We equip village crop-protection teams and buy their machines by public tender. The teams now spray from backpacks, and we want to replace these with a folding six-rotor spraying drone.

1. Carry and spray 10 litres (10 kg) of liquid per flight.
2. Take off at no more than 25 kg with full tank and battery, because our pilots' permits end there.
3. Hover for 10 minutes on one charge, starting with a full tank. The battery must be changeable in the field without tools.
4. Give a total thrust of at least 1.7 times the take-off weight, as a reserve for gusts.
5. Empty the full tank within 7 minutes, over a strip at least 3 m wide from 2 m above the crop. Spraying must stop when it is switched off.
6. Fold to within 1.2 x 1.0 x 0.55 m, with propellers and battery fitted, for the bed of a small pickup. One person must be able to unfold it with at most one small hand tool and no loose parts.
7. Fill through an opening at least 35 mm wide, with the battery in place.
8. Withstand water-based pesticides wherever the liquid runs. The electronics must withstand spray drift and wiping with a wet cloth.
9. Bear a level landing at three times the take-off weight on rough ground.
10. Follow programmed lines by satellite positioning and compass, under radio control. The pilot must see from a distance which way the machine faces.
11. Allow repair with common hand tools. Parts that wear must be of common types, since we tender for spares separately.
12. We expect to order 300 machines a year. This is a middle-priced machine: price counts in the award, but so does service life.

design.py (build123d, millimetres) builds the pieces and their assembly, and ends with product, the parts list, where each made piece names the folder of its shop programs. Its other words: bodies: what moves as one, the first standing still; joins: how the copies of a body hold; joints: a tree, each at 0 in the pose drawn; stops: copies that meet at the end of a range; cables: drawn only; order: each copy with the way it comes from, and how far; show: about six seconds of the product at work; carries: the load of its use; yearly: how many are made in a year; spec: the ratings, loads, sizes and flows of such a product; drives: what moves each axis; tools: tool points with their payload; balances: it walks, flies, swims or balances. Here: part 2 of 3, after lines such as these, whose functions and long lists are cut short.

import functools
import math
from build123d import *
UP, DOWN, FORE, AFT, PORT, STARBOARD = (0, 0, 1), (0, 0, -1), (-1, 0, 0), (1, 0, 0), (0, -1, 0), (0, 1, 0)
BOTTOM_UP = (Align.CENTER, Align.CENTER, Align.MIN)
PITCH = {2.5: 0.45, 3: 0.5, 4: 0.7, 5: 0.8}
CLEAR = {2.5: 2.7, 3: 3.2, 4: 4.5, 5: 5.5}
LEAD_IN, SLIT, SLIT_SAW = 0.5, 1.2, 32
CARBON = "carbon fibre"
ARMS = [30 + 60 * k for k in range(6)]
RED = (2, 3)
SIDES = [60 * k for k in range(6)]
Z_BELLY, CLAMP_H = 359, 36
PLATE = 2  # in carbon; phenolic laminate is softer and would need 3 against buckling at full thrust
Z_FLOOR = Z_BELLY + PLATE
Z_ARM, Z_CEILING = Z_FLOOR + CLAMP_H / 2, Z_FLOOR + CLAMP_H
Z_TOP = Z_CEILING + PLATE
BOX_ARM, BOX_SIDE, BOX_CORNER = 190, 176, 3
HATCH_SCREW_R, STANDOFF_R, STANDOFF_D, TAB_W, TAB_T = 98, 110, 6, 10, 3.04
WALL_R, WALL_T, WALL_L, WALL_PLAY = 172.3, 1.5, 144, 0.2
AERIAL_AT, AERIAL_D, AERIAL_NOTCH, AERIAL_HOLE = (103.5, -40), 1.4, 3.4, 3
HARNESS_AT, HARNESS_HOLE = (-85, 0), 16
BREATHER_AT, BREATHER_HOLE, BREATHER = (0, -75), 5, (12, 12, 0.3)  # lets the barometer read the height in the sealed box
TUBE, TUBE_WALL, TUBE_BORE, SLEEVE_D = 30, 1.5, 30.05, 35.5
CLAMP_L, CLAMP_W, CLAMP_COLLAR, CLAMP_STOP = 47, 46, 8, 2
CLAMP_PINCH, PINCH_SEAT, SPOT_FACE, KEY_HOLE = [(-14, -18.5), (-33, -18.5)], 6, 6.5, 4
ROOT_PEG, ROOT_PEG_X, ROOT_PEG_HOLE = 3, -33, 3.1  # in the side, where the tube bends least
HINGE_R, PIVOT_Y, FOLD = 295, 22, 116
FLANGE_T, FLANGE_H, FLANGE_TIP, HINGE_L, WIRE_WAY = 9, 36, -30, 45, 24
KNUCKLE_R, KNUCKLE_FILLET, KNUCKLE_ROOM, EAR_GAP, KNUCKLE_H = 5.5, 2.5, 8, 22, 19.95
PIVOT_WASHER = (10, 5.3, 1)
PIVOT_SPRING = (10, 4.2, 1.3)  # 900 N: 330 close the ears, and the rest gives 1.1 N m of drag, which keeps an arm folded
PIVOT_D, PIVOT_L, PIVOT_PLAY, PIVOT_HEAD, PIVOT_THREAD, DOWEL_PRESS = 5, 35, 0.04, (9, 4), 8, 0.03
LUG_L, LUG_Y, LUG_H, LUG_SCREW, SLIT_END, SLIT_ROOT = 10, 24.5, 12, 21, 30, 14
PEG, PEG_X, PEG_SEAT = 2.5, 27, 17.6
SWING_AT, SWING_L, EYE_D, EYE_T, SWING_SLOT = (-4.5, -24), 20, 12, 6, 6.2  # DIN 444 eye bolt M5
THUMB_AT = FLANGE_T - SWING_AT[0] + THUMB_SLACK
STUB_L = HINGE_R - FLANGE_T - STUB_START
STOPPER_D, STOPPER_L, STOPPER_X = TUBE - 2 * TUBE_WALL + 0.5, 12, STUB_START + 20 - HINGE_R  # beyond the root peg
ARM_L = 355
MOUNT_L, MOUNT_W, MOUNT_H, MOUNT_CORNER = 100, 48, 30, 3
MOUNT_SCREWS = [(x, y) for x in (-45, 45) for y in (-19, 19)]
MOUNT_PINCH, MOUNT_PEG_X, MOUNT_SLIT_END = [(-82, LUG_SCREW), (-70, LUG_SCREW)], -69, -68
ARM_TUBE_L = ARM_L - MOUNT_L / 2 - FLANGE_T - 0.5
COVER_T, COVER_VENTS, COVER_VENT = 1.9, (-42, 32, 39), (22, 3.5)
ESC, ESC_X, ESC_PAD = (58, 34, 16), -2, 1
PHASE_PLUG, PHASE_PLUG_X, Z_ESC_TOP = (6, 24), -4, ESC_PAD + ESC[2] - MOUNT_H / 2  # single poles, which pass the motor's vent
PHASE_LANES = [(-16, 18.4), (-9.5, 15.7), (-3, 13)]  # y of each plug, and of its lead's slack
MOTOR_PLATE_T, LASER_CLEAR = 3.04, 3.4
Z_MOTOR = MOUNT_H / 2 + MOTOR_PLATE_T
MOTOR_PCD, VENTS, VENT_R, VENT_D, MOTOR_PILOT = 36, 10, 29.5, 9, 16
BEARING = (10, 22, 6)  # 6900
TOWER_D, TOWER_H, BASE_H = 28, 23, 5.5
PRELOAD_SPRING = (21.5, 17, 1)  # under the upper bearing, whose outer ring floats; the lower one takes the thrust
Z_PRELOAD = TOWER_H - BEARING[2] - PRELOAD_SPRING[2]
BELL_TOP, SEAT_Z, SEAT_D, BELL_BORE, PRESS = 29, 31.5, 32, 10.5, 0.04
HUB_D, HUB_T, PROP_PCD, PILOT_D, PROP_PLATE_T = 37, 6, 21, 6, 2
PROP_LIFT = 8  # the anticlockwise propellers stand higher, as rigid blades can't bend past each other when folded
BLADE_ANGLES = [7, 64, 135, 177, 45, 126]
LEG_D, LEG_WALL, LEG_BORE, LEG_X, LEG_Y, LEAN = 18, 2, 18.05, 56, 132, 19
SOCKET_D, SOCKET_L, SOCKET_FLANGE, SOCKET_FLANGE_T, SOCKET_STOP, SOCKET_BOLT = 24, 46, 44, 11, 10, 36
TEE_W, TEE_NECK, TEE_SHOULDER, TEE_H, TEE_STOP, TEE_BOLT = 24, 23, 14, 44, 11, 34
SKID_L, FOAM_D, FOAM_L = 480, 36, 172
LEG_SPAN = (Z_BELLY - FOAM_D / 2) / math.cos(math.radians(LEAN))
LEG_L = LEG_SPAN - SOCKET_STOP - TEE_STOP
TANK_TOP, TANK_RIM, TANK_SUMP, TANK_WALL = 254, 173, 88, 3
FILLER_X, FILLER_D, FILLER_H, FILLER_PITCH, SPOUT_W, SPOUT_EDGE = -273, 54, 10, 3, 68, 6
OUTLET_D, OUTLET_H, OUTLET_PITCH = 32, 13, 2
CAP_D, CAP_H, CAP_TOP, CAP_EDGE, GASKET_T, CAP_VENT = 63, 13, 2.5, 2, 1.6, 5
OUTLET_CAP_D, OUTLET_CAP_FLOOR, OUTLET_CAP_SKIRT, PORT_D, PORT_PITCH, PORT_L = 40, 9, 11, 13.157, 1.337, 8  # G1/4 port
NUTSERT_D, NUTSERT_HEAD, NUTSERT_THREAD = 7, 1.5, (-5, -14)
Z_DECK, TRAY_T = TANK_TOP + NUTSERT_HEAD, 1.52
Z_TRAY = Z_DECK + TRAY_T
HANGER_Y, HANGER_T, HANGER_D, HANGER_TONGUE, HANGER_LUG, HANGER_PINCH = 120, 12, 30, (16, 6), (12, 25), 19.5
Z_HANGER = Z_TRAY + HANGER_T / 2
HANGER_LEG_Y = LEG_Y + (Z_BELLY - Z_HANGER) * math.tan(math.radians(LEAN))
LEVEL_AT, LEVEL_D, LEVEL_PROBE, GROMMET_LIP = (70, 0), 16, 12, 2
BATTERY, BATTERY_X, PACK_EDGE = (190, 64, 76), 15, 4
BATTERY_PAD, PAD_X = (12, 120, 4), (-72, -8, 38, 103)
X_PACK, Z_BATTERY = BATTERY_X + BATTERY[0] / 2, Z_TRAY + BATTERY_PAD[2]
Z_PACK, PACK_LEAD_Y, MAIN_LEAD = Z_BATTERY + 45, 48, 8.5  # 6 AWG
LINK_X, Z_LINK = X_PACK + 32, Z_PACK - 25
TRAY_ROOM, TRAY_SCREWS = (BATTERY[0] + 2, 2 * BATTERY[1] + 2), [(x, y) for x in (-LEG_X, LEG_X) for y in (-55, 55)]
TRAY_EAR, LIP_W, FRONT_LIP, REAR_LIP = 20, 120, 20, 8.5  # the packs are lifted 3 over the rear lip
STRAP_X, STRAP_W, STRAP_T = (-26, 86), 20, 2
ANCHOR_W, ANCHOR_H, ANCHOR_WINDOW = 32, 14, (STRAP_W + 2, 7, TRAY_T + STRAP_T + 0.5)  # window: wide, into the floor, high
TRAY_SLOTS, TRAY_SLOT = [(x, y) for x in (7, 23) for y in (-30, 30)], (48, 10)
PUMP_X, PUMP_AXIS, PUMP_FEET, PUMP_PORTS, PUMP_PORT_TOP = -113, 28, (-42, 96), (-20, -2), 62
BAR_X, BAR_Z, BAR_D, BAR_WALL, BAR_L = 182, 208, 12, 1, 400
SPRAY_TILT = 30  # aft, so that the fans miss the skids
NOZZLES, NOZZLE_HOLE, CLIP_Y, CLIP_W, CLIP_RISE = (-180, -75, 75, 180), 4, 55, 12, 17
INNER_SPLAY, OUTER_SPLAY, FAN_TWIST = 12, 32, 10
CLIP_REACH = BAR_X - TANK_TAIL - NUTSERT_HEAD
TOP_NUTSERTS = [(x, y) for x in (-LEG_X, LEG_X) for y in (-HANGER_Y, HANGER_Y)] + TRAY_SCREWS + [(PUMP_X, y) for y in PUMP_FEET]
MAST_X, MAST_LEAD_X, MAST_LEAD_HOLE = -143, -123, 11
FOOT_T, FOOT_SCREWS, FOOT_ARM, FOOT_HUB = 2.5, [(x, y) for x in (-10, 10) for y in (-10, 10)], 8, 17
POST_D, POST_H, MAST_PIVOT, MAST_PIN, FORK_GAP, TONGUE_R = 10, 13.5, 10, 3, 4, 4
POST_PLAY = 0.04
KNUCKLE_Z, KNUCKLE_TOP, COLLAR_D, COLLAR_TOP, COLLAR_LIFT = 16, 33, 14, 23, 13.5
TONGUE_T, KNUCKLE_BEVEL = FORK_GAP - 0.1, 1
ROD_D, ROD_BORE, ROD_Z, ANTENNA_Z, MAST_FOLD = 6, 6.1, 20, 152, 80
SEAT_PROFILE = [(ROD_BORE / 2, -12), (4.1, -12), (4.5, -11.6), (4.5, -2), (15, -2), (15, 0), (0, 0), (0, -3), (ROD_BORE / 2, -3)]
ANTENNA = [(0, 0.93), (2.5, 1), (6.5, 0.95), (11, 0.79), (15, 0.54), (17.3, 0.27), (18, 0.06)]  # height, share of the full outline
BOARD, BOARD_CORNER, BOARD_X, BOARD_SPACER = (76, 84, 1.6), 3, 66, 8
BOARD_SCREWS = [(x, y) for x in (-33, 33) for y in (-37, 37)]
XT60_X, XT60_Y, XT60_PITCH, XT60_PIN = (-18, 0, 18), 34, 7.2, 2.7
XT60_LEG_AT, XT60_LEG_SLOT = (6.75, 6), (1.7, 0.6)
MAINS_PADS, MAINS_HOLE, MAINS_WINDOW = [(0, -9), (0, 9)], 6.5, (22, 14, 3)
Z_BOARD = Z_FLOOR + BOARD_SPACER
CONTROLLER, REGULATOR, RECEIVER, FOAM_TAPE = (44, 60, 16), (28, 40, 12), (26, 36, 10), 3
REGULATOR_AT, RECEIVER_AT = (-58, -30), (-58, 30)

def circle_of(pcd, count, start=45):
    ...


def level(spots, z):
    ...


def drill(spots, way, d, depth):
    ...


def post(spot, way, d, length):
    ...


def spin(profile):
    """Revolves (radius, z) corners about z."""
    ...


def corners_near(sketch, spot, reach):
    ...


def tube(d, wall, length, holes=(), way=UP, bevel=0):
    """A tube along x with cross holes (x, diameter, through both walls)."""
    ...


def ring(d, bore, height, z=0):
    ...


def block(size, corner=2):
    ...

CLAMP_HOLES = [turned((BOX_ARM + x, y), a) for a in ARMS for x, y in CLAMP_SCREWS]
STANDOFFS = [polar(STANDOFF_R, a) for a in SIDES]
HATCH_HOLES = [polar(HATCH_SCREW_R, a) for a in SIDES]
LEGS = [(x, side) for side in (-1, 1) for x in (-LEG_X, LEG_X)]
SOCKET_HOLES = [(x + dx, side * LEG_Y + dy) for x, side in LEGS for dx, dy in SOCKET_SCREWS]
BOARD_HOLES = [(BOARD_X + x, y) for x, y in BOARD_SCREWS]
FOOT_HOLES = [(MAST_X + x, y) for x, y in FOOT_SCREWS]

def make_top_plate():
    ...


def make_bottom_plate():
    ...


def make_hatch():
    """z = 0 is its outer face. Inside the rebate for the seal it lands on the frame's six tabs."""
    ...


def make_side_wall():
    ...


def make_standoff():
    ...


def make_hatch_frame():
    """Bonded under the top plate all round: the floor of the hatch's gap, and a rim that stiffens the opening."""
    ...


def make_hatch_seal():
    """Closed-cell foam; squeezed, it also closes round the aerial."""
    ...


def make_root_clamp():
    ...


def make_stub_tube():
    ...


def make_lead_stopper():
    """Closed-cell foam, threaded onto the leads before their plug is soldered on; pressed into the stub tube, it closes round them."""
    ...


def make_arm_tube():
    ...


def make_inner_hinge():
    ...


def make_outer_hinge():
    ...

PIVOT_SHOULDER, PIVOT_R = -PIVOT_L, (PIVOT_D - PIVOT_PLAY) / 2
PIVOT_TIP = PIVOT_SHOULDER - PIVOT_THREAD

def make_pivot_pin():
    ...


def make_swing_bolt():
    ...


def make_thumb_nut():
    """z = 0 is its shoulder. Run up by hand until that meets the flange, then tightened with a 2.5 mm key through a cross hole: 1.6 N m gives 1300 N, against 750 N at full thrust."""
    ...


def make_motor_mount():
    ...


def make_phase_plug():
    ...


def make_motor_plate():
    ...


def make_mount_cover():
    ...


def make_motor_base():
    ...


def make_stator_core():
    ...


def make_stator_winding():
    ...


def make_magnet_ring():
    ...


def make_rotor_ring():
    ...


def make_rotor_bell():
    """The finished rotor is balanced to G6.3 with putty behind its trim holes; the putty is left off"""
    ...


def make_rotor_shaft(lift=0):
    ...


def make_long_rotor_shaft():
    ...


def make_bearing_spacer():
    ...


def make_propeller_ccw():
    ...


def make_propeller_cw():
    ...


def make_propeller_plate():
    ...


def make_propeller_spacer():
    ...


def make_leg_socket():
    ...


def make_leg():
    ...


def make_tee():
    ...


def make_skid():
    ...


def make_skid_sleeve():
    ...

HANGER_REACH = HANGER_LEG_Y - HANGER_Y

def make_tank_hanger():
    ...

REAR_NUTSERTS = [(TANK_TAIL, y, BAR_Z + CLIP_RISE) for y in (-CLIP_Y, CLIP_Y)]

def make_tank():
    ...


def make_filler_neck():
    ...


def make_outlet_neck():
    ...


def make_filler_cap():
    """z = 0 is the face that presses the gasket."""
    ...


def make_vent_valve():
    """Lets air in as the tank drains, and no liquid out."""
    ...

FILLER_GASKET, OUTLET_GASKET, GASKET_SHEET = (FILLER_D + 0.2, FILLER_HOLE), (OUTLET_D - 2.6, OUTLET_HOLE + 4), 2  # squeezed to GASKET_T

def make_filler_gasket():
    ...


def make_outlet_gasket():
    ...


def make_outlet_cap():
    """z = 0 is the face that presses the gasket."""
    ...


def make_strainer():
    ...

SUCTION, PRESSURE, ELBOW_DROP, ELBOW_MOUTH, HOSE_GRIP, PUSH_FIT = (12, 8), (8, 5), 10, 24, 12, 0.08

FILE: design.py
def make_outlet_elbow():
    with BuildPart() as piece:
        post((0, 0, 0), UP, PORT_D, PORT_L)
        with BuildSketch():
            RegularPolygon(9, 6, major_radius=False)
        extrude(amount=-ELBOW_DROP - 8.5)
        post((0, 0, -ELBOW_DROP), STARBOARD, 16.6, ELBOW_MOUTH)
        drill([(0, 0, -ELBOW_DROP - 4.5)], UP, 9, 30)
        drill([(0, 0, -ELBOW_DROP)], STARBOARD, SUCTION[1], ELBOW_MOUTH)
        drill([(0, ELBOW_MOUTH, -ELBOW_DROP)], PORT, SUCTION[0] - PUSH_FIT, HOSE_GRIP)
    return piece.part


def make_nutsert():
    """As set: its bulb has risen behind the tank's wall."""
    (mouth, floor), body, head = NUTSERT_THREAD, NUTSERT_D / 2, 5
    with BuildPart() as piece:
        spin([(2.8, NUTSERT_HEAD), (head, NUTSERT_HEAD), (head, 0), (body, 0), (body, -TANK_WALL), (4.7, -TANK_WALL), (4.7, mouth), (body, mouth), (body, floor - 1), (0, floor - 1),
              (0, floor), (2.5, floor), (2.5, mouth), (2.8, mouth)])
    return piece.part


def make_level_switch():
    with BuildPart() as piece:
        spin([(0, -9), (8, -9), (8, -GROMMET_LIP), (LEVEL_PROBE / 2, -GROMMET_LIP), (LEVEL_PROBE / 2, 10), (0, 16)])
    return piece.part


def make_level_grommet():
    bore, seat = LEVEL_PROBE / 2 - 0.2, LEVEL_D / 2 + 0.3
    with BuildPart() as piece:
        spin([(bore, -GROMMET_LIP), (11, -GROMMET_LIP), (11, 0), (seat, 0), (seat, 6), (seat - 1, 8), (bore, 8)])
    return piece.part


def make_pump_body():
    """z = 0 is the underside of its foot; the motor lies along y."""
    with BuildPart() as piece:
        with BuildSketch():
            SlotCenterPoint((0, sum(PUMP_FEET) / 2), (0, PUMP_FEET[1]), 18)
        extrude(amount=3)
        with Locations((0, 45, 3)):
            Box(16, 60, 8, align=BOTTOM_UP)
        post((0, 10, PUMP_AXIS), STARBOARD, 40, 74)
        drill([(0, 10, PUMP_AXIS)], STARBOARD, 30.1, 68)
        drill(level([(0, y) for y in PUMP_FEET], 0), UP, CLEAR[5], 3)
    return piece.part


def make_pump_head():
    with BuildPart() as piece:
        post((0, 10, PUMP_AXIS), PORT, 50, 42)
        fillet(piece.edges().sort_by(Axis.Y)[0], 7)
        drill([(0, 10, PUMP_AXIS)], PORT, 14, 8)
        for y, (hose, bore) in zip(PUMP_PORTS, (SUCTION, PRESSURE)):
            post((0, y, PUMP_AXIS + 15), UP, hose + 5, PUMP_PORT_TOP - PUMP_AXIS - 15)
        for y, (hose, bore) in zip(PUMP_PORTS, (SUCTION, PRESSURE)):
            drill([(0, y, PUMP_PORT_TOP)], DOWN, hose - PUSH_FIT, HOSE_GRIP)
            drill([(0, y, PUMP_PORT_TOP)], DOWN, bore, 22)
        drill([(0, PUMP_PORTS[0] - 4, PUMP_PORT_TOP - 22)], STARBOARD, 9, PUMP_PORTS[1] - PUMP_PORTS[0] + 7)
    return piece.part


def make_pump_rotor():
    with BuildPart() as piece:
        post((0, 10.1, 0), STARBOARD, 30, 67.8)
        post((1, 10.1, 0), PORT, 10, 7)
    return piece.part


def make_spray_bar():
    return tube(BAR_D, BAR_WALL, BAR_L, [(BAR_L / 2 + y, NOZZLE_HOLE, False) for y in NOZZLES], UP)


CLIP_D, CLIP_FOOT = 18, 7


def make_bar_clip():
    """The bar runs along z, and the foot lies at -x. The screw that holds it draws its slit shut."""
    with BuildPart() as piece:
        with BuildSketch() as outline:
            Circle(CLIP_D / 2)
            with Locations((-CLIP_REACH, -4)):
                Rectangle(CLIP_REACH + CLIP_FOOT / 2, CLIP_RISE + 10, align=Align.MIN)
            fillet([v for v in corners_near(outline, (0, 0), CLIP_D / 2 + 0.1) if abs(v.Y) > 1], 1.7)
            Circle(BAR_D / 2, mode=Mode.SUBTRACT)
            Rectangle(1.8, CLIP_RISE + 10, align=(Align.CENTER, Align.MIN), mode=Mode.SUBTRACT)
        extrude(amount=CLIP_W / 2, both=True)
        drill([(-CLIP_REACH, CLIP_RISE, 0)], AFT, CLEAR[5], 2 * CLIP_REACH)
    return piece.part


def make_nozzle(splay):
    """A saddle on the bar, which runs along y, and a tip that is swivelled toward +y about the anti-drip valve."""
    swivel = Pos(0, 0, -17) * Rot(splay, 0, 0)
    with BuildPart() as tip:
        spin([(0, 0), (6, 0), (6, -10), (9.5, -10), (9.5, -20), (5, -21), (4, -25), (0, -25)])
        with Locations((0, 0, -25)):
            Box(1, 10, 2, rotation=(0, 0, FAN_TWIST), mode=Mode.SUBTRACT)
    with BuildPart() as piece:
        post((0, -8, 0), STARBOARD, 19, 16)
        post((0, 0, 0), DOWN, 12, 16)
        post((-11, 0, -17), AFT, 15, 22)
        add(swivel * tip.part)
        drill([(0, -10, 0)], STARBOARD, BAR_D, 20)
        drill([(0, 0, 0)], DOWN, NOZZLE_HOLE, 17)
        drill([(-3, 0, -17)], AFT, 6, 6)
        for d, depth in ((NOZZLE_HOLE, 22), (1.5, 25)):
            drill([swivel.position], -Plane(swivel).z_dir, d, depth)
    return piece.part


def make_bar_cap():
    with BuildPart() as piece:
        post((0, -4, 0), STARBOARD, 18, HOSE_GRIP + 4)
        drill([(0, 0, 0)], STARBOARD, BAR_D - PUSH_FIT, HOSE_GRIP)
    return piece.part


FLOW_INLET = (18, 30)


def make_flow_sensor():
    with BuildPart() as piece:
        post((0, -HOSE_GRIP, 0), STARBOARD, 18, HOSE_GRIP + 6)
        post((-11, FLOW_INLET[0], 0), AFT, 32, 22)
        post((0, FLOW_INLET[0], 0), UP, 14, FLOW_INLET[1])
        drill([(0, 0, 0)], PORT, BAR_D - PUSH_FIT, HOSE_GRIP)
        drill([(0, 0, 0)], STARBOARD, 8, FLOW_INLET[0] + 4)
        drill([(0, *FLOW_INLET)], DOWN, PRESSURE[1], FLOW_INLET[1])
        drill([(0, *FLOW_INLET)], DOWN, PRESSURE[0] - PUSH_FIT, HOSE_GRIP)
    return piece.part


Z_OUTLET = TANK_SUMP - OUTLET_H - GASKET_T
Z_ELBOW = Z_OUTLET - OUTLET_CAP_FLOOR
Z_PORTS = Z_DECK + PUMP_PORT_TOP - HOSE_GRIP
SUCTION_WAY = [(0, ELBOW_MOUTH - HOSE_GRIP, Z_ELBOW - ELBOW_DROP), (0, 50, Z_ELBOW - ELBOW_DROP), (0, 156, 164), (0, 156, 285), (0, 88, 285), (-75, 88, 300),
               (PUMP_X, 55, 349), (PUMP_X, PUMP_PORTS[0], 349), (PUMP_X, PUMP_PORTS[0], Z_PORTS)]
PRESSURE_WAY = [(PUMP_X, PUMP_PORTS[1], Z_PORTS), (PUMP_X, PUMP_PORTS[1], 338), (PUMP_X + 12, 34, 338), (-86, 73, 296), (-50, 75, 272), (120, 75, 272), (BAR_X, BAR_L / 2 + FLOW_INLET[0], 272),
                (BAR_X, BAR_L / 2 + FLOW_INLET[0], BAR_Z + FLOW_INLET[1] - HOSE_GRIP)]


def hose(way, size, bend):
    with BuildPart() as piece:
        with BuildLine() as path:
            FilletPolyline(*way, radius=bend)
        with BuildSketch(Plane(origin=way[0], z_dir=Vector(way[1]) - Vector(way[0]))):
            Circle(size[0] / 2)
            Circle(size[1] / 2, mode=Mode.SUBTRACT)
        sweep(path=path.wire())
    return piece.part


def make_suction_hose():
    return hose(SUCTION_WAY, SUCTION, 30)


def make_pressure_hose():
    return hose(PRESSURE_WAY, PRESSURE, 20)


# ---------------------------------------------------------------- battery
TRAY_FLOOR = (TRAY_ROOM[0] - 2 * TRAY_T, TRAY_ROOM[1] - 2 * TRAY_T)  # between the bends, whose inner radius is one thickness
TRAY_FLANGES = [  # the middle of the bend's start, the way out, width, height
    ((BATTERY_X - TRAY_FLOOR[0] / 2, 0, 0), FORE, LIP_W, FRONT_LIP), ((BATTERY_X + TRAY_FLOOR[0] / 2, 0, 0), AFT, LIP_W, REAR_LIP),
    *(((x, way[1] * TRAY_FLOOR[1] / 2, 0), way, ANCHOR_W, ANCHOR_H) for x in STRAP_X for way in (PORT, STARBOARD))]


def tray_floor():
    with BuildSketch(mode=Mode.PRIVATE) as floor:
        with Locations((BATTERY_X, 0)):
            Rectangle(*TRAY_FLOOR)
        with Locations((-LEG_X, 0), (LEG_X, 0)):
            SlotCenterToCenter(2 * HANGER_Y, TRAY_EAR, rotation=90)
        with Locations(*TRAY_SLOTS):
            SlotOverall(*TRAY_SLOT, rotation=90, mode=Mode.SUBTRACT)
        with Locations(*TRAY_SCREWS, *[(x, side * HANGER_Y) for x, side in LEGS]):
            Circle(CLEAR[5] / 2, mode=Mode.SUBTRACT)
    return floor.sketch


def make_battery_tray():
    """Its ears tie the port legs to the starboard ones, its lips stop the packs both ways, and the straps run through its side anchors."""
    with BuildPart() as piece:
        extrude(tray_floor(), TRAY_T, dir=UP)
        for spot, way, width, height in TRAY_FLANGES:
            with BuildSketch(Plane(origin=spot, x_dir=way, z_dir=Vector(way).cross(Vector(UP)))):
                with BuildLine():
                    RadiusArc((0, 0), (2 * TRAY_T, 2 * TRAY_T), -2 * TRAY_T)
                    Polyline((2 * TRAY_T, 2 * TRAY_T), (2 * TRAY_T, height), (TRAY_T, height), (TRAY_T, 2 * TRAY_T))
                    RadiusArc((TRAY_T, 2 * TRAY_T), (0, TRAY_T), TRAY_T)
                    Line((0, TRAY_T), (0, 0))
                make_face()
            extrude(amount=width / 2, both=True)
        wide, deep, high = ANCHOR_WINDOW
        with Locations(*[spot for spot, *_ in TRAY_FLANGES[2:]]):
            Box(wide, 2 * deep, high, align=BOTTOM_UP, mode=Mode.SUBTRACT)
    return piece.part


def make_battery_pad():
    return block(BATTERY_PAD, 3)


def make_battery():
    with BuildPart() as piece:
        Box(*BATTERY, align=BOTTOM_UP)
        fillet(piece.edges().filter_by(Axis.X), PACK_EDGE)
    return piece.part


Z_STRAP = Z_DECK + ANCHOR_WINDOW[2]


def make_strap():
    """Drawn tight through the anchors' windows, up their outer faces and over the packs; z = 0 is the top of the windows."""
    anchor, pack, top = TRAY_ROOM[1] / 2 + TRAY_T, BATTERY[1], Z_BATTERY + BATTERY[2] - Z_STRAP
    half = [(anchor, 0), (anchor, ANCHOR_H - ANCHOR_WINDOW[2] + 1), (pack, 2 * ANCHOR_H), (pack, top)]
    with BuildSketch(Plane.YZ) as bundle:
        with BuildLine():
            Polyline(*half, *[(-y, z) for y, z in half[::-1]], close=True)
        make_face()
        fillet([v for v in bundle.vertices() if v.Y > top - 1], PACK_EDGE)
    with BuildPart() as piece:
        with BuildSketch(Plane.YZ):
            offset(bundle.sketch_local, STRAP_T)
            add(bundle.sketch_local, mode=Mode.SUBTRACT)
        extrude(amount=STRAP_W / 2, both=True)
    return piece.part


LEAD_PLUG_L = 44


def make_lead_plug():
    with BuildPart() as piece:
        spin([(0, 0), (5, 0), (7, 22), (7, LEAD_PLUG_L - 1), (6, LEAD_PLUG_L), (0, LEAD_PLUG_L)])
    return piece.part


# ---------------------------------------------------------------- antenna mast
def make_mast_foot():
    with BuildPart() as piece:
        with BuildSketch() as outline:
            Circle(FOOT_HUB / 2)
            for angle in (45, 135):
                SlotCenterToCenter(2 * math.hypot(*FOOT_SCREWS[0]), FOOT_ARM, rotation=angle)
            fillet([v for v in corners_near(outline, (0, 0), FOOT_HUB / 2 + 0.1) if abs(v.Y) > 0.1], 1.7)
        extrude(amount=FOOT_T)
        post((0, 0, 0), UP, POST_D - POST_PLAY, POST_H)
        chamfer(piece.edges().sort_by(Axis.Z)[-1], LEAD_IN)
        with Locations((0, 0, MAST_PIVOT - TONGUE_R)):
            Box(2 * POST_D, FORK_GAP, POST_H, align=BOTTOM_UP, mode=Mode.SUBTRACT)
        drill([(0, -POST_D, MAST_PIVOT)], STARBOARD, MAST_PIN - DOWEL_PRESS, 2 * POST_D)
        drill(level(FOOT_SCREWS, 0), UP, CLEAR[3], FOOT_T)
    return piece.part


def make_mast_knuckle():
    """The square heel of its tongue stops the mast upright."""
    with BuildPart() as piece:
        with BuildSketch(Plane.XZ) as tongue:
            with Locations((0, MAST_PIVOT - TONGUE_R)):
                Rectangle(2 * TONGUE_R, KNUCKLE_Z - MAST_PIVOT + TONGUE_R, align=(Align.CENTER, Align.MIN))
            fillet(corners_near(tongue, (TONGUE_R, MAST_PIVOT - TONGUE_R), 0.1), TONGUE_R)
        extrude(amount=TONGUE_T / 2, both=True)
        spin([(0, KNUCKLE_Z), (POST_D / 2, KNUCKLE_Z), (POST_D / 2, KNUCKLE_TOP - KNUCKLE_BEVEL), (POST_D / 2 - KNUCKLE_BEVEL, KNUCKLE_TOP), (0, KNUCKLE_TOP)])
        drill([(0, 0, ROD_Z)], UP, ROD_BORE, KNUCKLE_TOP)
        drill([(0, -POST_D, MAST_PIVOT)], STARBOARD, MAST_PIN + 0.1, 2 * POST_D)
    return piece.part


COLLAR_PROFILE = [(POST_D / 2 + 0.4, FOOT_T), (COLLAR_D / 2, FOOT_T), (COLLAR_D / 2, KNUCKLE_Z), (POST_D / 2 + 0.9, COLLAR_TOP), (POST_D / 2, COLLAR_TOP), (POST_D / 2, FOOT_T + 0.4)]


def make_mast_collar():
    with BuildPart() as piece:
        spin(COLLAR_PROFILE)
    return piece.part


ROD_L = ANTENNA_Z + SEAT_PROFILE[-1][1] - ROD_Z


def make_mast_rod():
    with BuildPart() as piece:
        Cylinder(ROD_D / 2, ROD_L, align=BOTTOM_UP)
    return piece.part


def make_antenna_seat():
    with BuildPart() as piece:
        spin(SEAT_PROFILE)
    return piece.part


def make_antenna():
    egg = [(-33, 0), (-22, -15), (2, -26), (22, -19), (29, 0), (22, 19), (2, 26), (-22, 15)]
    with BuildPart() as piece:
        for z, share in ANTENNA:
            with BuildSketch(Plane.XY.offset(z)):
                with BuildLine():
                    Spline(*[(x * share + 3 * (1 - share), y * share) for x, y in egg], periodic=True)
                make_face()
        loft()
        post((20, 0, 6), AFT, 7, 15)
    return piece.part


# ---------------------------------------------------------------- distribution board and its plugs
XT60S = [(x, side) for side in (1, -1) for x in XT60_X]


def make_distribution_board():
    with BuildPart() as piece:
        with BuildSketch():
            RectangleRounded(BOARD[0], BOARD[1], BOARD_CORNER)
            with Locations(*[(x + leg * XT60_LEG_AT[0], side * (XT60_Y + XT60_LEG_AT[1])) for x, side in XT60S for leg in (-1, 1)]):
                SlotOverall(*XT60_LEG_SLOT, rotation=90, mode=Mode.SUBTRACT)
        extrude(amount=BOARD[2])
        drill(level(BOARD_SCREWS, 0), UP, CLEAR[3], BOARD[2])
        drill(level(MAINS_PADS, 0), UP, MAINS_HOLE, BOARD[2])
        drill([(x + pin * XT60_PITCH / 2, side * XT60_Y, 0) for x, side in XT60S for pin in (-1, 1)], UP, XT60_PIN, BOARD[2])
    return piece.part


def xt60_nose(play):
    """The keyed outline of an XT60 contact housing, across y; its bevelled side, at +x, is minus."""
    with BuildSketch(Plane.XZ.offset(-8), mode=Mode.PRIVATE) as nose:
        with Locations((0, 4.1)):
            Rectangle(13.6 + play, 6.4 + play)
        chamfer(nose.vertices().group_by(Axis.X)[-1], 2)
    return nose.sketch


def make_arm_socket():
    with BuildPart() as piece:
        with Locations((0, 3, 0)):
            Box(15.5, 10, 8.2, align=BOTTOM_UP)
        extrude(xt60_nose(0.06), 7.5, dir=STARBOARD)
        for pin in (-1, 1):
            post((pin * XT60_PITCH / 2, 0, 0), DOWN, XT60_PIN - 0.2, 3)
            with Locations((pin * XT60_LEG_AT[0], XT60_LEG_AT[1], -3)):
                Box(0.4, 1.2, 3, align=BOTTOM_UP)
    return piece.part


XT60_TAIL = 24


def make_arm_plug():
    with BuildPart() as piece:
        with Locations((0, (8 + XT60_TAIL) / 2, 0)):
            Box(15.5, XT60_TAIL - 8, 8.2, align=BOTTOM_UP)
        extrude(xt60_nose(0), 7.7, dir=STARBOARD, mode=Mode.SUBTRACT)
    return piece.part


def make_window_grommet():
    with BuildPart() as piece:
        for z, height, lip in ((-1.5, PLATE + 3, 0.3), (-1.5, 1.5, 3), (PLATE, 1.5, 1.8)):
            with BuildSketch(Plane.XY.offset(z)):
                RectangleRounded(MAINS_WINDOW[0] + lip, MAINS_WINDOW[1] + lip, MAINS_WINDOW[2] + lip / 2)
                SlotOverall(MAINS_WINDOW[0] - 4, MAIN_LEAD + 1, mode=Mode.SUBTRACT)
            extrude(amount=height)
    return piece.part


def grommet(hole, outside):
    """For a round hole in a plate that lies on z = 0."""
    bore, seat, lip = hole / 2 - 2, hole / 2 + 0.15, outside / 2
    with BuildPart() as piece:
        spin([(bore, -1.5), (lip, -1.5), (lip, 0), (seat, 0), (seat, PLATE), (lip, PLATE), (lip - 1, PLATE + 1.5), (bore, PLATE + 1.5)])
    return piece.part


# ---------------------------------------------------------------- standard parts
def hex_socket(z, across, depth):
    with BuildSketch(Plane.XY.offset(z)) as key:
        RegularPolygon(across / 2, 6, major_radius=False)
    extrude(key.sketch, -depth, mode=Mode.SUBTRACT)


@functools.cache
def cap_screw(d, length):
    head, key = {3: (5.5, 2.5), 4: (7, 3)}[d]
    with BuildPart() as piece:
        spin([(0, -length), (d / 2 - 0.35, -length), (d / 2, 0.35 - length), (d / 2, 0), (head / 2, 0), (head / 2, 0.9 * d), (head / 2 - 0.25, d), (0, d)])
        hex_socket(d, key, 0.55 * d)
    return piece.part


@functools.cache
def button_screw(d, length):
    head, key = {2.5: (4.7, 1.5), 3: (5.7, 2), 4: (7.6, 2.5), 5: (9.5, 3)}[d]
    with BuildPart() as piece:
        spin([(0, -length), (d / 2 - 0.35, -length), (d / 2, 0.35 - length), (d / 2, 0), (head / 2, 0), (head / 2, 0.08 * d), (0.36 * head, 0.38 * d), (0.22 * head, 0.55 * d), (0, 0.55 * d)])
        hex_socket(0.55 * d, key, 0.35 * d)
    return piece.part


@functools.cache
def lock_nut(d):
    across, body, height = {3: (5.5, 2.4, 4), 4: (7, 3.2, 5)}[d]
    with BuildPart() as piece:
        with BuildSketch():
            RegularPolygon(across / 2, 6, major_radius=False)
        extrude(amount=body)
        post((0, 0, 0), UP, 0.94 * across, height)
        Hole(d / 2)
    return piece.part


def dowel(d, length):
    with BuildPart() as piece:
        Cylinder(d / 2, length, align=BOTTOM_UP)
        chamfer(piece.edges().filter_by(GeomType.CIRCLE), d / 10)
    return piece.part


# ---------------------------------------------------------------- places
def facing(spot, way):
    """Puts a piece's origin at the spot, with its z along the way."""
    return Location(Plane(origin=spot, z_dir=way))


def on_top(spots, z):
    return [Pos(x, y, z) for x, y in spots]


def below(spots, z):
    return [Pos(x, y, z) * Rot(180, 0, 0) for x, y in spots]


def each(frames, places):
    return [frame * place for frame in frames for place in places]


def black(frames):
    return [frame for k, frame in enumerate(frames) if k not in RED]


def red(frames):
    return [frames[k] for k in RED]


CLAMP = [Rot(0, 0, a) * Pos(BOX_ARM, 0, Z_ARM) for a in ARMS]
INNER = [Rot(0, 0, a) * Pos(HINGE_R, 0, Z_ARM) for a in ARMS]
PIVOT = [frame * Pos(0, PIVOT_Y, 0) for frame in INNER]
SWING = [frame * Pos(*SWING_AT, 0) * Rot(0, 0, -90) for frame in INNER]
OUTER = [frame * Rot(0, 0, FOLD) * Pos(0, -PIVOT_Y, 0) for frame in PIVOT]
MOUNT = [frame * Pos(ARM_L, 0, 0) for frame in OUTER]
MOTOR = [frame * Pos(0, 0, Z_MOTOR) for frame in MOUNT]
ROTOR = [Pos(frame.position) * Rot(0, 0, a) for frame, a in zip(MOTOR, BLADE_ANGLES)]
CCW, CW = ROTOR[0::2], ROTOR[1::2]
HUB = [frame * Pos(0, 0, SEAT_Z + HUB_T / 2 + (0 if k % 2 else PROP_LIFT)) for k, frame in enumerate(ROTOR)]
LEG = [Pos(x, side * LEG_Y, Z_BELLY) * Rot(0, 0, 90 - 90 * side) * Rot(LEAN, 0, 0) for x, side in LEGS]
TEE = [frame * Pos(0, 0, -LEG_SPAN) for frame in LEG]
SKID = [Pos(LEG_X, 0, 0) * frame for frame in TEE[0::2]]
HANGER = [Pos(x, side * HANGER_LEG_Y, Z_HANGER) * Rot(0, 0, 90 - 90 * side) for x, side in LEGS]
OUTWARD = [Rot(0, 0, 0 if x * side > 0 else 180) for x, side in LEGS]  # turns +x toward the nose on a front leg, and toward the tail on a rear one
SOCKET_BOLTS = [frame * Pos(0, 0, -SOCKET_BOLT) * turn for frame, turn in zip(LEG, OUTWARD)]
HANGER_BOLTS = [frame * turn for frame, turn in zip(HANGER, OUTWARD)]
XT60 = [Pos(BOARD_X + x, side * XT60_Y, Z_BOARD + BOARD[2]) * Rot(0, 0, 90 - 90 * side) for x, side in XT60S]
MAST = Pos(MAST_X, 0, Z_TOP)
PUMP, BAR = Pos(PUMP_X, 0, Z_DECK), Pos(BAR_X, 0, BAR_Z) * Rot(0, -SPRAY_TILT, 0)
NOZZLE = [BAR * Pos(0, y, 0) * Rot(0, 0, 180 * (y < 0)) for y in NOZZLES]
Z_CAP = TANK_TOP + FILLER_H + GASKET_T
LEAD_PLUGS = [facing((181, -60, 284), (0.55, 0, -0.83)), facing((174, -42, 284), (0.42, 0, -0.9))]
PINCH_X = HINGE_L - LUG_L / 2

if __name__ == "__main__":
    root_clamp, inner_hinge, outer_hinge, lead_plug = make_root_clamp(), make_inner_hinge(), make_outer_hinge(), make_lead_plug()

    def copies(piece, places):
        return [place * piece for place in places]

    assembly = Compound(children=[
        Pos(0, 0, Z_BELLY) * make_bottom_plate(),  # Bottom plate
        Pos(0, 0, Z_CEILING) * make_top_plate(),  # Top plate
        Pos(0, 0, Z_TOP) * Rot(180, 0, 0) * make_hatch(),  # Hatch
        *copies(make_side_wall(), [Rot(0, 0, a) * Pos(WALL_R - WALL_T / 2, 0, Z_ARM - WALL_PLAY / 2) * Location(Plane.YZ) for a in SIDES]),  # Side wall
        *copies(make_standoff(), on_top(STANDOFFS, Z_FLOOR)),  # Standoff
        Pos(0, 0, Z_CEILING - TAB_T) * make_hatch_frame(),  # Hatch frame
        Pos(0, 0, Z_CEILING) * make_hatch_seal(),  # Hatch seal
        Pos(*AERIAL_AT, Z_CEILING - TAB_T) * ring(AERIAL_HOLE + 0.2, AERIAL_D + 0.1, TAB_T),  # Aerial bush
        *copies(button_screw(3, 8), below(STANDOFFS, Z_BELLY)),  # Standoff foot screw
        *copies(button_screw(3, 12), on_top(STANDOFFS, Z_TOP)),  # Standoff head screw
        *copies(button_screw(3, 6), on_top(HATCH_HOLES, Z_TOP)),  # Hatch screw
        *copies(root_clamp, black(CLAMP)),  # Root clamp
        *copies(root_clamp, red(CLAMP)),  # Red root clamp
        *copies(button_screw(3, 8), on_top(CLAMP_HOLES, Z_TOP)),  # Top plate screw
        *copies(button_screw(3, 8), below(CLAMP_HOLES, Z_BELLY)),  # Bottom plate screw
        *copies(cap_screw(3, 16), each(CLAMP, below(CLAMP_PINCH, -PINCH_SEAT))),  # Root pinch screw
        *copies(button_screw(ROOT_PEG, 10), each(CLAMP, [facing((ROOT_PEG_X, CLAMP_W / 2, 0), STARBOARD)])),  # Root peg screw
        *copies(make_stub_tube(), each(INNER, [Pos(-FLANGE_T - STUB_L, 0, 0)])),  # Stub tube
        *copies(make_lead_stopper(), each(INNER, [Pos(STOPPER_X, 0, 0)])),  # Lead stopper
        *copies(inner_hinge, black(INNER)),  # Inner hinge
        *copies(inner_hinge, red(INNER)),  # Red inner hinge
        *copies(cap_screw(3, 12), each(INNER, [Pos(-PINCH_X, -LUG_SCREW, LUG_H / 2)])),  # Inner pinch screw
        *copies(button_screw(PEG, 4), each(INNER, [Pos(-PEG_X, 0, PEG_SEAT)])),  # Inner peg screw
        *copies(make_pivot_pin(), each(PIVOT, [Pos(0, 0, FLANGE_H / 2)])),  # Pivot pin
        *copies(ring(*PIVOT_WASHER), each(PIVOT, [Pos(0, 0, -KNUCKLE_H / 2 - PIVOT_WASHER[2]), Pos(0, 0, KNUCKLE_H / 2)])),  # Pivot washer
        *copies(ring(*PIVOT_SPRING), each(PIVOT, below([(0, 0)], -FLANGE_H / 2))),  # Pivot spring
        *copies(lock_nut(4), each(PIVOT, below([(0, 0)], -FLANGE_H / 2 - PIVOT_SPRING[2]))),  # Pivot nut
        *copies(dowel(5, 30), each(SWING, [Pos(0, 0, -15)])),  # Swing pin
        *copies(make_swing_bolt(), SWING),  # Swing bolt
        *copies(make_thumb_nut(), each(SWING, [facing((THUMB_AT, 0, 0), AFT)])),  # Thumb nut
        *copies(outer_hinge, black(OUTER)),  # Outer hinge
        *copies(outer_hinge, red(OUTER)),  # Red outer hinge
        *copies(cap_screw(3, 12), each(OUTER, on_top([(PINCH_X, -LUG_SCREW), (PINCH_X, LUG_SCREW)], LUG_H / 2))),  # Outer pinch screw
        *copies(button_screw(PEG, 4), each(OUTER, below([(PEG_X, 0)], -PEG_SEAT))),  # Outer peg screw
        *copies(make_arm_tube(), each(OUTER, [Pos(FLANGE_T, 0, 0)])),  # Arm tube
        *copies(make_motor_mount(), MOUNT),  # Motor mount
        *copies(cap_screw(3, 12), each(MOUNT, on_top(MOUNT_PINCH, LUG_H / 2))),  # Mount pinch screw
        *copies(button_screw(PEG, 4), each(MOUNT, below([(MOUNT_PEG_X, 0)], -PEG_SEAT))),  # Mount peg screw
        *copies(make_mount_cover(), each(MOUNT, [Pos(0, 0, -MOUNT_H / 2 - COVER_T)])),  # Mount cover
        *copies(button_screw(3, 8), each(MOUNT, below(MOUNT_SCREWS, -MOUNT_H / 2 - COVER_T))),  # Cover screw
        *copies(block((*ESC[:2], ESC_PAD)), each(MOUNT, [Pos(ESC_X, 0, -MOUNT_H / 2)])),  # Thermal pad
        *copies(block(ESC), each(MOUNT, [Pos(ESC_X, 0, ESC_PAD - MOUNT_H / 2)])),  # Speed controller
        *copies(make_phase_plug(), each(MOUNT, [Pos(PHASE_PLUG_X, y, Z_ESC_TOP + PHASE_PLUG[0] / 2) for y, _ in PHASE_LANES])),  # Phase plug
        *copies(make_motor_plate(), each(MOTOR, [Pos(0, 0, -MOTOR_PLATE_T)])),  # Motor plate
        *copies(button_screw(3, 8), each(MOTOR, on_top(MOUNT_SCREWS, 0))),  # Motor plate screw
        *copies(cap_screw(4, 8), each(MOTOR, below(circle_of(MOTOR_PCD, 4), -MOTOR_PLATE_T))),  # Motor screw
        *copies(make_motor_base(), MOTOR),  # Motor base
        *copies(make_stator_core(), MOTOR),  # Stator core
        *copies(make_stator_winding(), MOTOR),  # Stator winding
        *copies(ring(BEARING[1], 14.2, BEARING[2]), each(MOTOR, [Pos(), Pos(0, 0, TOWER_H - BEARING[2])])),  # Bearing outer ring

        *copies(ring(13.8, BEARING[0], BEARING[2]), each(ROTOR, [Pos(), Pos(0, 0, TOWER_H - BEARING[2])])),  # Bearing inner ring
        *copies(ring(*PRELOAD_SPRING, Z_PRELOAD), MOTOR),  # Preload spring
        *copies(make_bearing_spacer(), each(ROTOR, [Pos(0, 0, BEARING[2])])),  # Bearing spacer
        *copies(make_long_rotor_shaft(), CCW),  # Long rotor shaft
        *copies(make_rotor_shaft(), CW),  # Rotor shaft
        *copies(ring(12, 4.3, 1, -1), ROTOR),  # Shaft washer
        *copies(button_screw(4, 8), each(ROTOR, below([(0, 0)], -1))),  # Shaft screw
        *copies(make_rotor_bell(), ROTOR),  # Rotor bell
        *copies(make_rotor_ring(), ROTOR),  # Rotor ring
        *copies(make_magnet_ring(), ROTOR),  # Magnet ring
        *copies(make_propeller_spacer(), each(CCW, [Pos(0, 0, SEAT_Z)])),  # Propeller spacer
        *copies(make_propeller_ccw(), HUB[0::2]),  # Propeller CCW
        *copies(make_propeller_cw(), HUB[1::2]),  # Propeller CW
        *copies(make_propeller_plate(), each(HUB, [Pos(0, 0, HUB_T / 2)])),  # Propeller plate
        *copies(cap_screw(3, 14 + PROP_LIFT), each(HUB[0::2], on_top(circle_of(PROP_PCD, 4), HUB_T / 2 + PROP_PLATE_T))),  # Long propeller screw
        *copies(cap_screw(3, 14), each(HUB[1::2], on_top(circle_of(PROP_PCD, 4), HUB_T / 2 + PROP_PLATE_T))),  # Propeller screw
        *copies(make_leg_socket(), LEG),  # Leg socket
        *copies(button_screw(3, 12), on_top(SOCKET_HOLES, Z_FLOOR)),  # Socket screw
        *copies(make_leg(), each(LEG, [Pos(0, 0, -SOCKET_STOP) * Rot(0, 90, 0)])),  # Leg
        *copies(make_tee(), TEE),  # Tee
        *copies(make_skid(), each(SKID, [Pos(-SKID_L / 2, 0, 0)])),  # Skid
        *copies(make_skid_sleeve(), each(SKID, [Pos(-SKID_L / 2 - 1, 0, 0), Pos(SKID_L / 2 + 1 - FOAM_L, 0, 0)])),  # Skid sleeve
        *copies(button_screw(3, 30), each(SOCKET_BOLTS, [facing((SOCKET_D / 2, 0, 0), AFT)])),  # Socket bolt
        *copies(lock_nut(3), each(SOCKET_BOLTS, [facing((-SOCKET_D / 2, 0, 0), FORE)])),  # Socket nut
        *copies(button_screw(3, 30), each(TEE, [facing((0, TEE_NECK / 2, TEE_BOLT), STARBOARD), facing((0, TEE_W / 2, 0), STARBOARD)])),  # Tee bolt
        *copies(lock_nut(3), each(TEE, [facing((0, -TEE_NECK / 2, TEE_BOLT), PORT), facing((0, -TEE_W / 2, 0), PORT)])),  # Tee nut
        *copies(make_tank_hanger(), HANGER),  # Tank hanger
        *copies(cap_screw(3, 12), each(HANGER, [facing((HANGER_LUG[0] / 2, HANGER_PINCH, 0), AFT)])),  # Hanger pinch screw
        *copies(button_screw(3, 35), each(HANGER_BOLTS, [facing((HANGER_D / 2, 0, 0), AFT)])),  # Hanger bolt
        *copies(lock_nut(3), each(HANGER_BOLTS, [facing((-HANGER_D / 2, 0, 0), FORE)])),  # Hanger nut
        *copies(button_screw(5, 20), each(HANGER, [Pos(0, -HANGER_REACH, HANGER_TONGUE[1] - HANGER_T / 2)])),  # Hanger screw
        Pos() * make_tank(),  # Tank
        *copies(make_nutsert(), on_top(TOP_NUTSERTS, TANK_TOP) + [facing(spot, AFT) for spot in REAR_NUTSERTS]),  # Rivet nut
        Pos(FILLER_X, 0, TANK_TOP) * make_filler_neck(),  # Filler neck
        Pos(0, 0, TANK_SUMP) * Rot(180, 0, 0) * make_outlet_neck(),  # Outlet neck
        Pos(FILLER_X, 0, Z_CAP) * make_filler_cap(),  # Filler cap
        Pos(FILLER_X, 0, Z_CAP) * make_vent_valve(),  # Vent valve
        Pos(FILLER_X, 0, Z_CAP - GASKET_SHEET) * make_filler_gasket(),  # Filler gasket
        Pos(0, 0, Z_OUTLET) * make_outlet_cap(),  # Outlet cap
        Pos(0, 0, Z_OUTLET) * make_outlet_gasket(),  # Outlet gasket
        Pos(0, 0, Z_OUTLET) * make_strainer(),  # Strainer
        Pos(0, 0, Z_ELBOW) * make_outlet_elbow(),  # Outlet elbow
        Pos(*LEVEL_AT, TANK_SUMP) * make_level_grommet(),  # Level grommet
        Pos(*LEVEL_AT, TANK_SUMP) * make_level_switch(),  # Level switch
        PUMP * make_pump_body(),  # Pump motor
        PUMP * make_pump_head(),  # Pump head
        PUMP * Pos(0, 0, PUMP_AXIS) * make_pump_rotor(),  # Pump rotor
        *copies(button_screw(5, 16), [PUMP * Pos(0, y, 3) for y in PUMP_FEET]),  # Pump screw
        Pos() * make_suction_hose(),  # Suction hose
        Pos() * make_pressure_hose(),  # Pressure hose
        BAR * Pos(0, -BAR_L / 2, 0) * Rot(0, 0, 90) * make_spray_bar(),  # Spray bar
        *copies(make_bar_clip(), [Pos(BAR_X, y, BAR_Z) * Rot(90, 0, 0) for y in (-CLIP_Y, CLIP_Y)]),  # Bar clip
        *copies(button_screw(5, 30), [facing((BAR_X + CLIP_FOOT / 2, y, z), AFT) for x, y, z in REAR_NUTSERTS]),  # Clip screw
        *copies(make_nozzle(INNER_SPLAY), NOZZLE[1:3]),  # Nozzle
        *copies(make_nozzle(OUTER_SPLAY), NOZZLE[0::3]),  # Outer nozzle
        Pos(BAR_X, -BAR_L / 2, BAR_Z) * make_bar_cap(),  # Bar cap
        Pos(BAR_X, BAR_L / 2, BAR_Z) * make_flow_sensor(),  # Flow sensor
        Pos(0, 0, Z_DECK) * make_battery_tray(),  # Battery tray
        *copies(button_screw(5, 16), on_top(TRAY_SCREWS, Z_TRAY)),  # Tray screw
        *copies(make_battery_pad(), [Pos(x, 0, Z_TRAY) for x in PAD_X]),  # Battery pad
        *copies(make_battery(), [Pos(BATTERY_X, side * BATTERY[1] / 2, Z_BATTERY) for side in (-1, 1)]),  # Battery
        *copies(make_strap(), [Pos(x, 0, Z_STRAP) for x in STRAP_X]),  # Battery strap
        LEAD_PLUGS[0] * lead_plug,  # Red battery plug
        LEAD_PLUGS[1] * lead_plug,  # Black battery plug
        facing((LINK_X, -LEAD_PLUG_L / 2, Z_LINK), STARBOARD) * lead_plug,  # Series plug
        Pos(BOARD_X, 0, Z_BOARD) * make_distribution_board(),  # Distribution board
        *copies(ring(6, CLEAR[3], BOARD_SPACER), on_top(BOARD_HOLES, Z_FLOOR)),  # Board spacer
        *copies(button_screw(3, 20), on_top(BOARD_HOLES, Z_BOARD + BOARD[2])),  # Board screw
        *copies(lock_nut(3), below(BOARD_HOLES, Z_BELLY)),  # Board nut
        *copies(make_window_grommet(), [Pos(BOARD_X + x, y, Z_BELLY) for x, y in MAINS_PADS]),  # Lead grommet
        Pos(*HARNESS_AT, Z_BELLY) * grommet(HARNESS_HOLE, 18),  # Harness grommet
        Pos(MAST_LEAD_X, 0, Z_CEILING) * grommet(MAST_LEAD_HOLE, 13),  # Antenna grommet
        *copies(make_arm_socket(), XT60),  # Arm socket
        *copies(make_arm_plug(), XT60),  # Arm plug
        Pos(0, 0, Z_FLOOR) * block((*CONTROLLER[:2], FOAM_TAPE)),  # Damping pad
        Pos(0, 0, Z_FLOOR + FOAM_TAPE) * block(CONTROLLER, 4),  # Flight controller
        Pos(*REGULATOR_AT, Z_FLOOR) * block(REGULATOR),  # Regulator
        Pos(*RECEIVER_AT, Z_FLOOR) * block(RECEIVER),  # Receiver
        Pos(*BREATHER_AT, Z_FLOOR) * block(BREATHER),  # Membrane vent
        MAST * make_mast_foot(),  # Mast foot
        *copies(button_screw(3, 12), on_top(FOOT_HOLES, Z_TOP + FOOT_T)),  # Mast screw
        *copies(lock_nut(3), below(FOOT_HOLES, Z_CEILING)),  # Mast nut
        MAST * facing((0, -4, MAST_PIVOT), STARBOARD) * dowel(MAST_PIN, 8),  # Mast pin
        MAST * make_mast_knuckle(),  # Mast knuckle
        MAST * make_mast_collar(),  # Mast collar
        MAST * Pos(0, 0, ROD_Z) * make_mast_rod(),  # Mast rod
        MAST * Pos(0, 0, ANTENNA_Z) * make_antenna_seat(),  # Antenna seat
        MAST * Pos(0, 0, ANTENNA_Z) * make_antenna(),  # Antenna
    ])


# ---------------------------------------------------------------- product
ALUMINIUM, BLACK, RED_ANODISED, CARBON_LOOK = "aluminium 6061-T6", "#1a1b1d anodised aluminium", "#c01830 anodised aluminium", "#24272e plastic"


def made(folder, material, finish, **more):
    return {"folder": folder, "material": material, "finish": finish, **more}


def bought(name, material, finish, grams, **more):
    return {"bought": name, "material": material, "finish": finish, "grams": grams, **more}


def screw(name):
    return {"bought": name, "finish": "stainless steel"}


def thread(male, d, pitch, start, end):
    return [{"male": male, "d": d, "pitch": pitch, "from": list(start), "to": list(end)}]


def carbon_tube(d, wall, length):
    grams = round(math.pi * (d - wall) * wall * length * 1.55 / 1000)
    return bought(f"roll-wrapped carbon fibre tube {d:g} x {wall:g}, ground to h9, supplied {length:.1f} long, chamfered and cross-drilled", "carbon fibre", CARBON_LOOK, grams)


STATOR = "wound stator 7412, 24 slots, 150 rpm/V, 44.4 V 50 A"
PROPELLER = "carbon fibre propeller 23 x 8, {}, balanced, 6 H7 bore, 7500 rpm at most"
NOZZLE_UNIT = "flat-fan nozzle 50-01, 0.4 L/min at 3 bar, on a swivel saddle for 12 tube with anti-drip valve, locked at {} degrees"
PUMP_UNIT = "diaphragm pump with brushless motor, driver, check valves and bypass relief valve, 44.4 V 60 W, 5 L/min, 5 bar"
PIECES = {
    "Bottom plate": made("bottom_plate", CARBON, CARBON_LOOK),
    "Top plate": made("top_plate", CARBON, CARBON_LOOK),
    "Hatch": made("hatch", CARBON, CARBON_LOOK),
    "Side wall": made("side_wall", CARBON, CARBON_LOOK),
    "Standoff": made("standoff", ALUMINIUM, RED_ANODISED),
    "Hatch frame": made("hatch_frame", ALUMINIUM, BLACK),
    "Hatch seal": made("hatch_seal", "foam", "black foam"),
    "Lead stopper": made("lead_stopper", "foam", "black foam"),
    "Root clamp": made("root_clamp", ALUMINIUM, BLACK),
    "Red root clamp": made("root_clamp", ALUMINIUM, RED_ANODISED),
    "Inner hinge": made("inner_hinge", ALUMINIUM, BLACK),
    "Red inner hinge": made("inner_hinge", ALUMINIUM, RED_ANODISED),
    "Outer hinge": made("outer_hinge", ALUMINIUM, BLACK),
    "Red outer hinge": made("outer_hinge", ALUMINIUM, RED_ANODISED),
    "Thumb nut": made("thumb_nut", "stainless steel 303", "stainless steel"),
    "Motor mount": made("motor_mount", ALUMINIUM, BLACK),
    "Mount cover": made("mount_cover", "aluminium 5052-H32", BLACK),
    "Motor plate": made("motor_plate", ALUMINIUM, BLACK),
    "Motor base": made("motor_base", ALUMINIUM, BLACK),
    "Bearing spacer": made("bearing_spacer", "stainless steel 303", "stainless steel"),
    "Rotor shaft": made("rotor_shaft", "stainless steel 303", "stainless steel"),
    "Long rotor shaft": made("long_rotor_shaft", "stainless steel 303", "stainless steel"),
    "Rotor bell": made("rotor_bell", ALUMINIUM, BLACK),
    "Rotor ring": made("rotor_ring", "mild steel S235", "black paint"),
    "Propeller spacer": made("propeller_spacer", ALUMINIUM, BLACK),
    "Propeller plate": made("propeller_plate", ALUMINIUM, BLACK),
    "Leg socket": made("leg_socket", ALUMINIUM, BLACK),
    "Tee": made("tee", ALUMINIUM, BLACK),
    "Skid sleeve": made("skid_sleeve", "foam", "black foam"),
    "Tank hanger": made("tank_hanger", ALUMINIUM, BLACK),
    "Tank": made("tank", "HDPE", "white plastic"),
    "Filler neck": made("filler_neck", "HDPE", "white plastic", threads=thread(True, FILLER_D, FILLER_PITCH, (0, 0, FILLER_H), (0, 0, 0))),
    "Outlet neck": made("outlet_neck", "HDPE", "white plastic", threads=thread(True, OUTLET_D, OUTLET_PITCH, (0, 0, OUTLET_H), (0, 0, 0))),
    "Filler cap": made("filler_cap", "HDPE", "#00a6dc plastic", threads=thread(False, FILLER_D, FILLER_PITCH, (0, 0, CAP_TOP - CAP_H), (0, 0, -3))),
    "Filler gasket": made("filler_gasket", "rubber EPDM", "black rubber"),
    "Outlet cap": made("outlet_cap", "acetal (POM)", "black plastic", threads=thread(False, OUTLET_D, OUTLET_PITCH, (0, 0, OUTLET_CAP_SKIRT), (0, 0, 3))
                       + thread(False, PORT_D, PORT_PITCH, (0, 0, -OUTLET_CAP_FLOOR), (0, 0, 0))),
    "Outlet gasket": made("outlet_gasket", "rubber EPDM", "black rubber"),
    "Spray bar": made("spray_bar", "stainless steel 304", "black paint"),
    "Bar clip": made("bar_clip", "PA12", "black plastic"),
    "Battery tray": made("battery_tray", "aluminium 5052-H32", BLACK),
    "Battery pad": made("battery_pad", "foam", "black foam"),
    "Distribution board": made("distribution_board", "FR4", "green plastic"),
    "Mast foot": made("mast_foot", ALUMINIUM, BLACK),
    "Mast knuckle": made("mast_knuckle", ALUMINIUM, BLACK, threads=thread(True, POST_D, 1, (0, 0, KNUCKLE_TOP), (0, 0, KNUCKLE_Z))),
    "Mast collar": made("mast_collar", ALUMINIUM, BLACK, threads=thread(False, POST_D, 1, (0, 0, COLLAR_TOP), (0, 0, KNUCKLE_Z))),
    "Mast rod": made("mast_rod", "aluminium 7075-T6", BLACK),
    "Antenna seat": made("antenna_seat", ALUMINIUM, BLACK),
    **{name: screw("ISO7380 M3x8") for name in ("Cover screw", "Motor plate screw", "Standoff foot screw", "Top plate screw", "Bottom plate screw")},
    **{name: screw("ISO7380 M2.5x4") for name in ("Inner peg screw", "Outer peg screw", "Mount peg screw")},
    **{name: screw("ISO4762 M3x12") for name in ("Inner pinch screw", "Outer pinch screw", "Mount pinch screw", "Hanger pinch screw")},
    "Root peg screw": screw("ISO7380 M3x10"),
    **{name: screw("ISO7380 M3x12") for name in ("Standoff head screw", "Socket screw", "Mast screw")},
    **{name: screw("ISO7380 M3x30") for name in ("Socket bolt", "Tee bolt")},
    **{name: screw("ISO7380 M5x16") for name in ("Pump screw", "Tray screw")},
    **{name: screw("ISO10511 M3") for name in ("Socket nut", "Hanger nut", "Tee nut", "Board nut", "Mast nut")},
    "Hanger bolt": screw("ISO7380 M3x35"),
    "Hatch screw": screw("ISO7380 M3x6"),
    "Board screw": screw("ISO7380 M3x20"),
    "Root pinch screw": screw("ISO4762 M3x16"),
    "Motor screw": screw("ISO4762 M4x8"),
    "Shaft screw": screw("ISO7380 M4x8"),
    "Propeller screw": {"bought": "ISO4762 M3x14", "finish": "blackened steel"},
    "Long propeller screw": {"bought": "ISO4762 M3x22", "finish": "blackened steel"},
    "Hanger screw": screw("ISO7380 M5x20"),
    "Clip screw": screw("ISO7380 M5x30"),
    "Pivot nut": screw("ISO10511 M4"),
    "Pivot washer": {"bought": "NYLON M5"},
    "Swing pin": screw("ISO2338 5x30"),
    "Mast pin": screw("ISO2338 3x8"),
    "Bearing outer ring": screw("BEARING 6900"),
    "Bearing inner ring": screw("BEARING 6900"),
    "Stub tube": carbon_tube(TUBE, TUBE_WALL, STUB_L),
    "Arm tube": carbon_tube(TUBE, TUBE_WALL, ARM_TUBE_L),
    "Leg": carbon_tube(LEG_D, LEG_WALL, LEG_L),
    "Skid": carbon_tube(LEG_D, LEG_WALL, SKID_L),
    "Propeller CCW": bought(PROPELLER.format("anticlockwise"), "carbon fibre", "#30333f plastic", 80),
    "Propeller CW": bought(PROPELLER.format("clockwise"), "carbon fibre", "#30333f plastic", 80),
    "Pivot spring": bought("nested pair of disc springs 10 x 4.2 x 0.6, 1.45 free, 900 N as fitted", "stainless spring steel 301", "stainless steel", 0.6),
    "Preload spring": bought("bearing preload wave spring 21.5 x 17, 2 free, 35 N at 1", "stainless spring steel 301", "stainless steel", 0.3),
    "Shaft washer": bought("large washer ISO 7093 for M4, 12 x 1", "stainless steel 304", "stainless steel", 0.8),
    "Pivot pin": bought("shoulder screw 5 x 35, M4", "stainless steel 304", "stainless steel", 7, threads=thread(True, 4, PITCH[4], (0, 0, PIVOT_TIP), (0, 0, PIVOT_SHOULDER))),
    "Swing bolt": bought("eye bolt DIN 444 B M5 x 20, with nylon locking patch", "stainless steel 304", "stainless steel", 6, threads=thread(True, 5, PITCH[5], (SWING_L, 0, 0), (8, 0, 0))),
    "Rivet nut": bought("closed-end ribbed rivet nut M5, sealed head", "stainless steel 304", "stainless steel", 3, set=True, threads=thread(False, 5, PITCH[5], *((0, 0, z) for z in NUTSERT_THREAD))),
    "Board spacer": bought("nylon spacer 6 x 3.2 x 8", "PA6", "black plastic", 0.2),
    "Stator core": bought(STATOR, "electrical steel M270-35A", "#2f4a36 paint", 190),
    "Stator winding": bought(STATOR, "copper", "copper", 105),
    "Magnet ring": bought("magnet set N45SH on its carrier, 28 poles, 79.5 x 75 x 12", "neodymium", "nickel", 41),
    "Speed controller": bought("potted brushless speed controller 44.4 V 80 A with leads", "aluminium", "black plastic", 80),
    "Thermal pad": bought("self-adhesive thermal pad 58 x 34 x 1", "silicone", "grey rubber", 4),
    "Strainer": bought("suction strainer, 50 mesh, 20 x 34", "PP", "blue plastic", 3),
    "Outlet elbow": bought("push-fit elbow G1/4 x 12 with sealing ring", "acetal (POM)", "black plastic", 14, threads=thread(True, PORT_D, PORT_PITCH, (0, 0, PORT_L), (0, 0, 0))),
    "Level grommet": bought("top-hat tank grommet 12 x 16", "rubber EPDM", "black rubber", 2),
    "Level switch": bought("optical level switch 5 V, probe 12", "PPSU", "black plastic", 6),
    "Pump motor": bought(PUMP_UNIT, "aluminium", "black paint", 170),
    "Pump head": bought(PUMP_UNIT, "PP", "#e8e0c0 plastic", 90),
    "Pump rotor": bought(PUMP_UNIT, "stainless steel 304", "stainless steel", 100),
    "Suction hose": bought("polyurethane hose 12 x 8", "TPU", "#e6e6e0 plastic", 45, flexible=True, tube=SUCTION[0]),
    "Pressure hose": bought("polyurethane hose 8 x 5, 8 bar", "TPU", "black plastic", 21, flexible=True, tube=PRESSURE[0]),
    "Nozzle": bought(NOZZLE_UNIT.format(INNER_SPLAY), "acetal (POM)", "black plastic", 15),
    "Outer nozzle": bought(NOZZLE_UNIT.format(OUTER_SPLAY), "acetal (POM)", "black plastic", 15),
    "Bar cap": bought("push-fit end cap 12", "acetal (POM)", "black plastic", 5),
    "Flow sensor": bought("turbine flow sensor 5 V, 0.3 to 6 L/min, push-fit 8 and 12", "acetal (POM)", "black plastic", 35),
    "Battery": bought("lithium polymer pack 6S 22.2 V 16 Ah 25C with protection and thermistor", "lithium polymer", "#3a3a3c plastic", 1950),
    "Battery strap": bought("hook-and-loop strap 20 x 500", "fabric", "black fabric", 10, flexible=True),
    "Red battery plug": bought("anti-spark plug pair, 8 mm single pole, red, 300 A", "PA6", "red plastic", 24),
    "Black battery plug": bought("plug pair, 8 mm single pole, black, 300 A", "PA6", "black plastic", 24),
    "Series plug": bought("plug pair, 8 mm single pole, blue, 300 A", "PA6", "blue plastic", 24),
    "Phase plug": bought("bullet plug pair 4 mm in a watertight silicone sleeve of its lead's colour, 70 A", "silicone", "black rubber", 3),
    "Vent valve": bought("duckbill air inlet valve for a 5 mm hole", "rubber EPDM", "black rubber", 0.2),
    "Harness grommet": bought("rubber grommet 12 x 16 x 18 for 2 mm sheet", "rubber EPDM", "black rubber", 1),
    "Antenna grommet": bought("rubber grommet 7 x 11 x 13 for 2 mm sheet", "rubber EPDM", "black rubber", 0.5),
    "Aerial bush": bought("silicone sleeve 1.5 x 3.2 x 3", "silicone", "black rubber", 0.03),
    "Lead grommet": bought("oblong rubber grommet 22 x 14 for 2 mm sheet", "rubber EPDM", "black rubber", 1),
    "Arm socket": bought("board socket XT60PW-F, 60 A", "PA6", "yellow plastic", 4),
    "Arm plug": bought("cable plug XT60-M, 60 A", "PA6", "yellow plastic", 4),
    "Damping pad": bought("self-adhesive damping pad 44 x 60 x 3", "foam", "black foam", 1),
    "Flight controller": bought("flight controller 5 V 3 W with gyros, accelerometers and barometer", "aluminium", "dark grey paint", 65),
    "Regulator": bought("power module 44.4 V to 5 V 3 A", "ABS", "black plastic", 28),
    "Receiver": bought("radio receiver 2.4 GHz, 5 V 0.3 W", "ABS", "black plastic", 12),
    "Membrane vent": bought("self-adhesive vent 12 x 12 for a 5 mm hole, water-repellent acrylic membrane on nylon backing", "PA6", "white plastic", 0.1),
    "Antenna": bought("satellite receiver with compass, 5 V 0.5 W", "ASA", "white plastic", 35),
}


def at(frame, *spot):
    return [round(v, 3) for v in (frame * Pos(*spot)).position]


def way(frame, direction):
    return [round(v, 5) for v in (frame * Pos(*direction)).position - frame.position]


def share(name, k, count=1):
    """The copies of a piece that belong to arm or leg k."""
    return [f"{name}-{k * count + i + 1}" for i in range(count)]


def every(name, count):
    return share(name, 0, count)
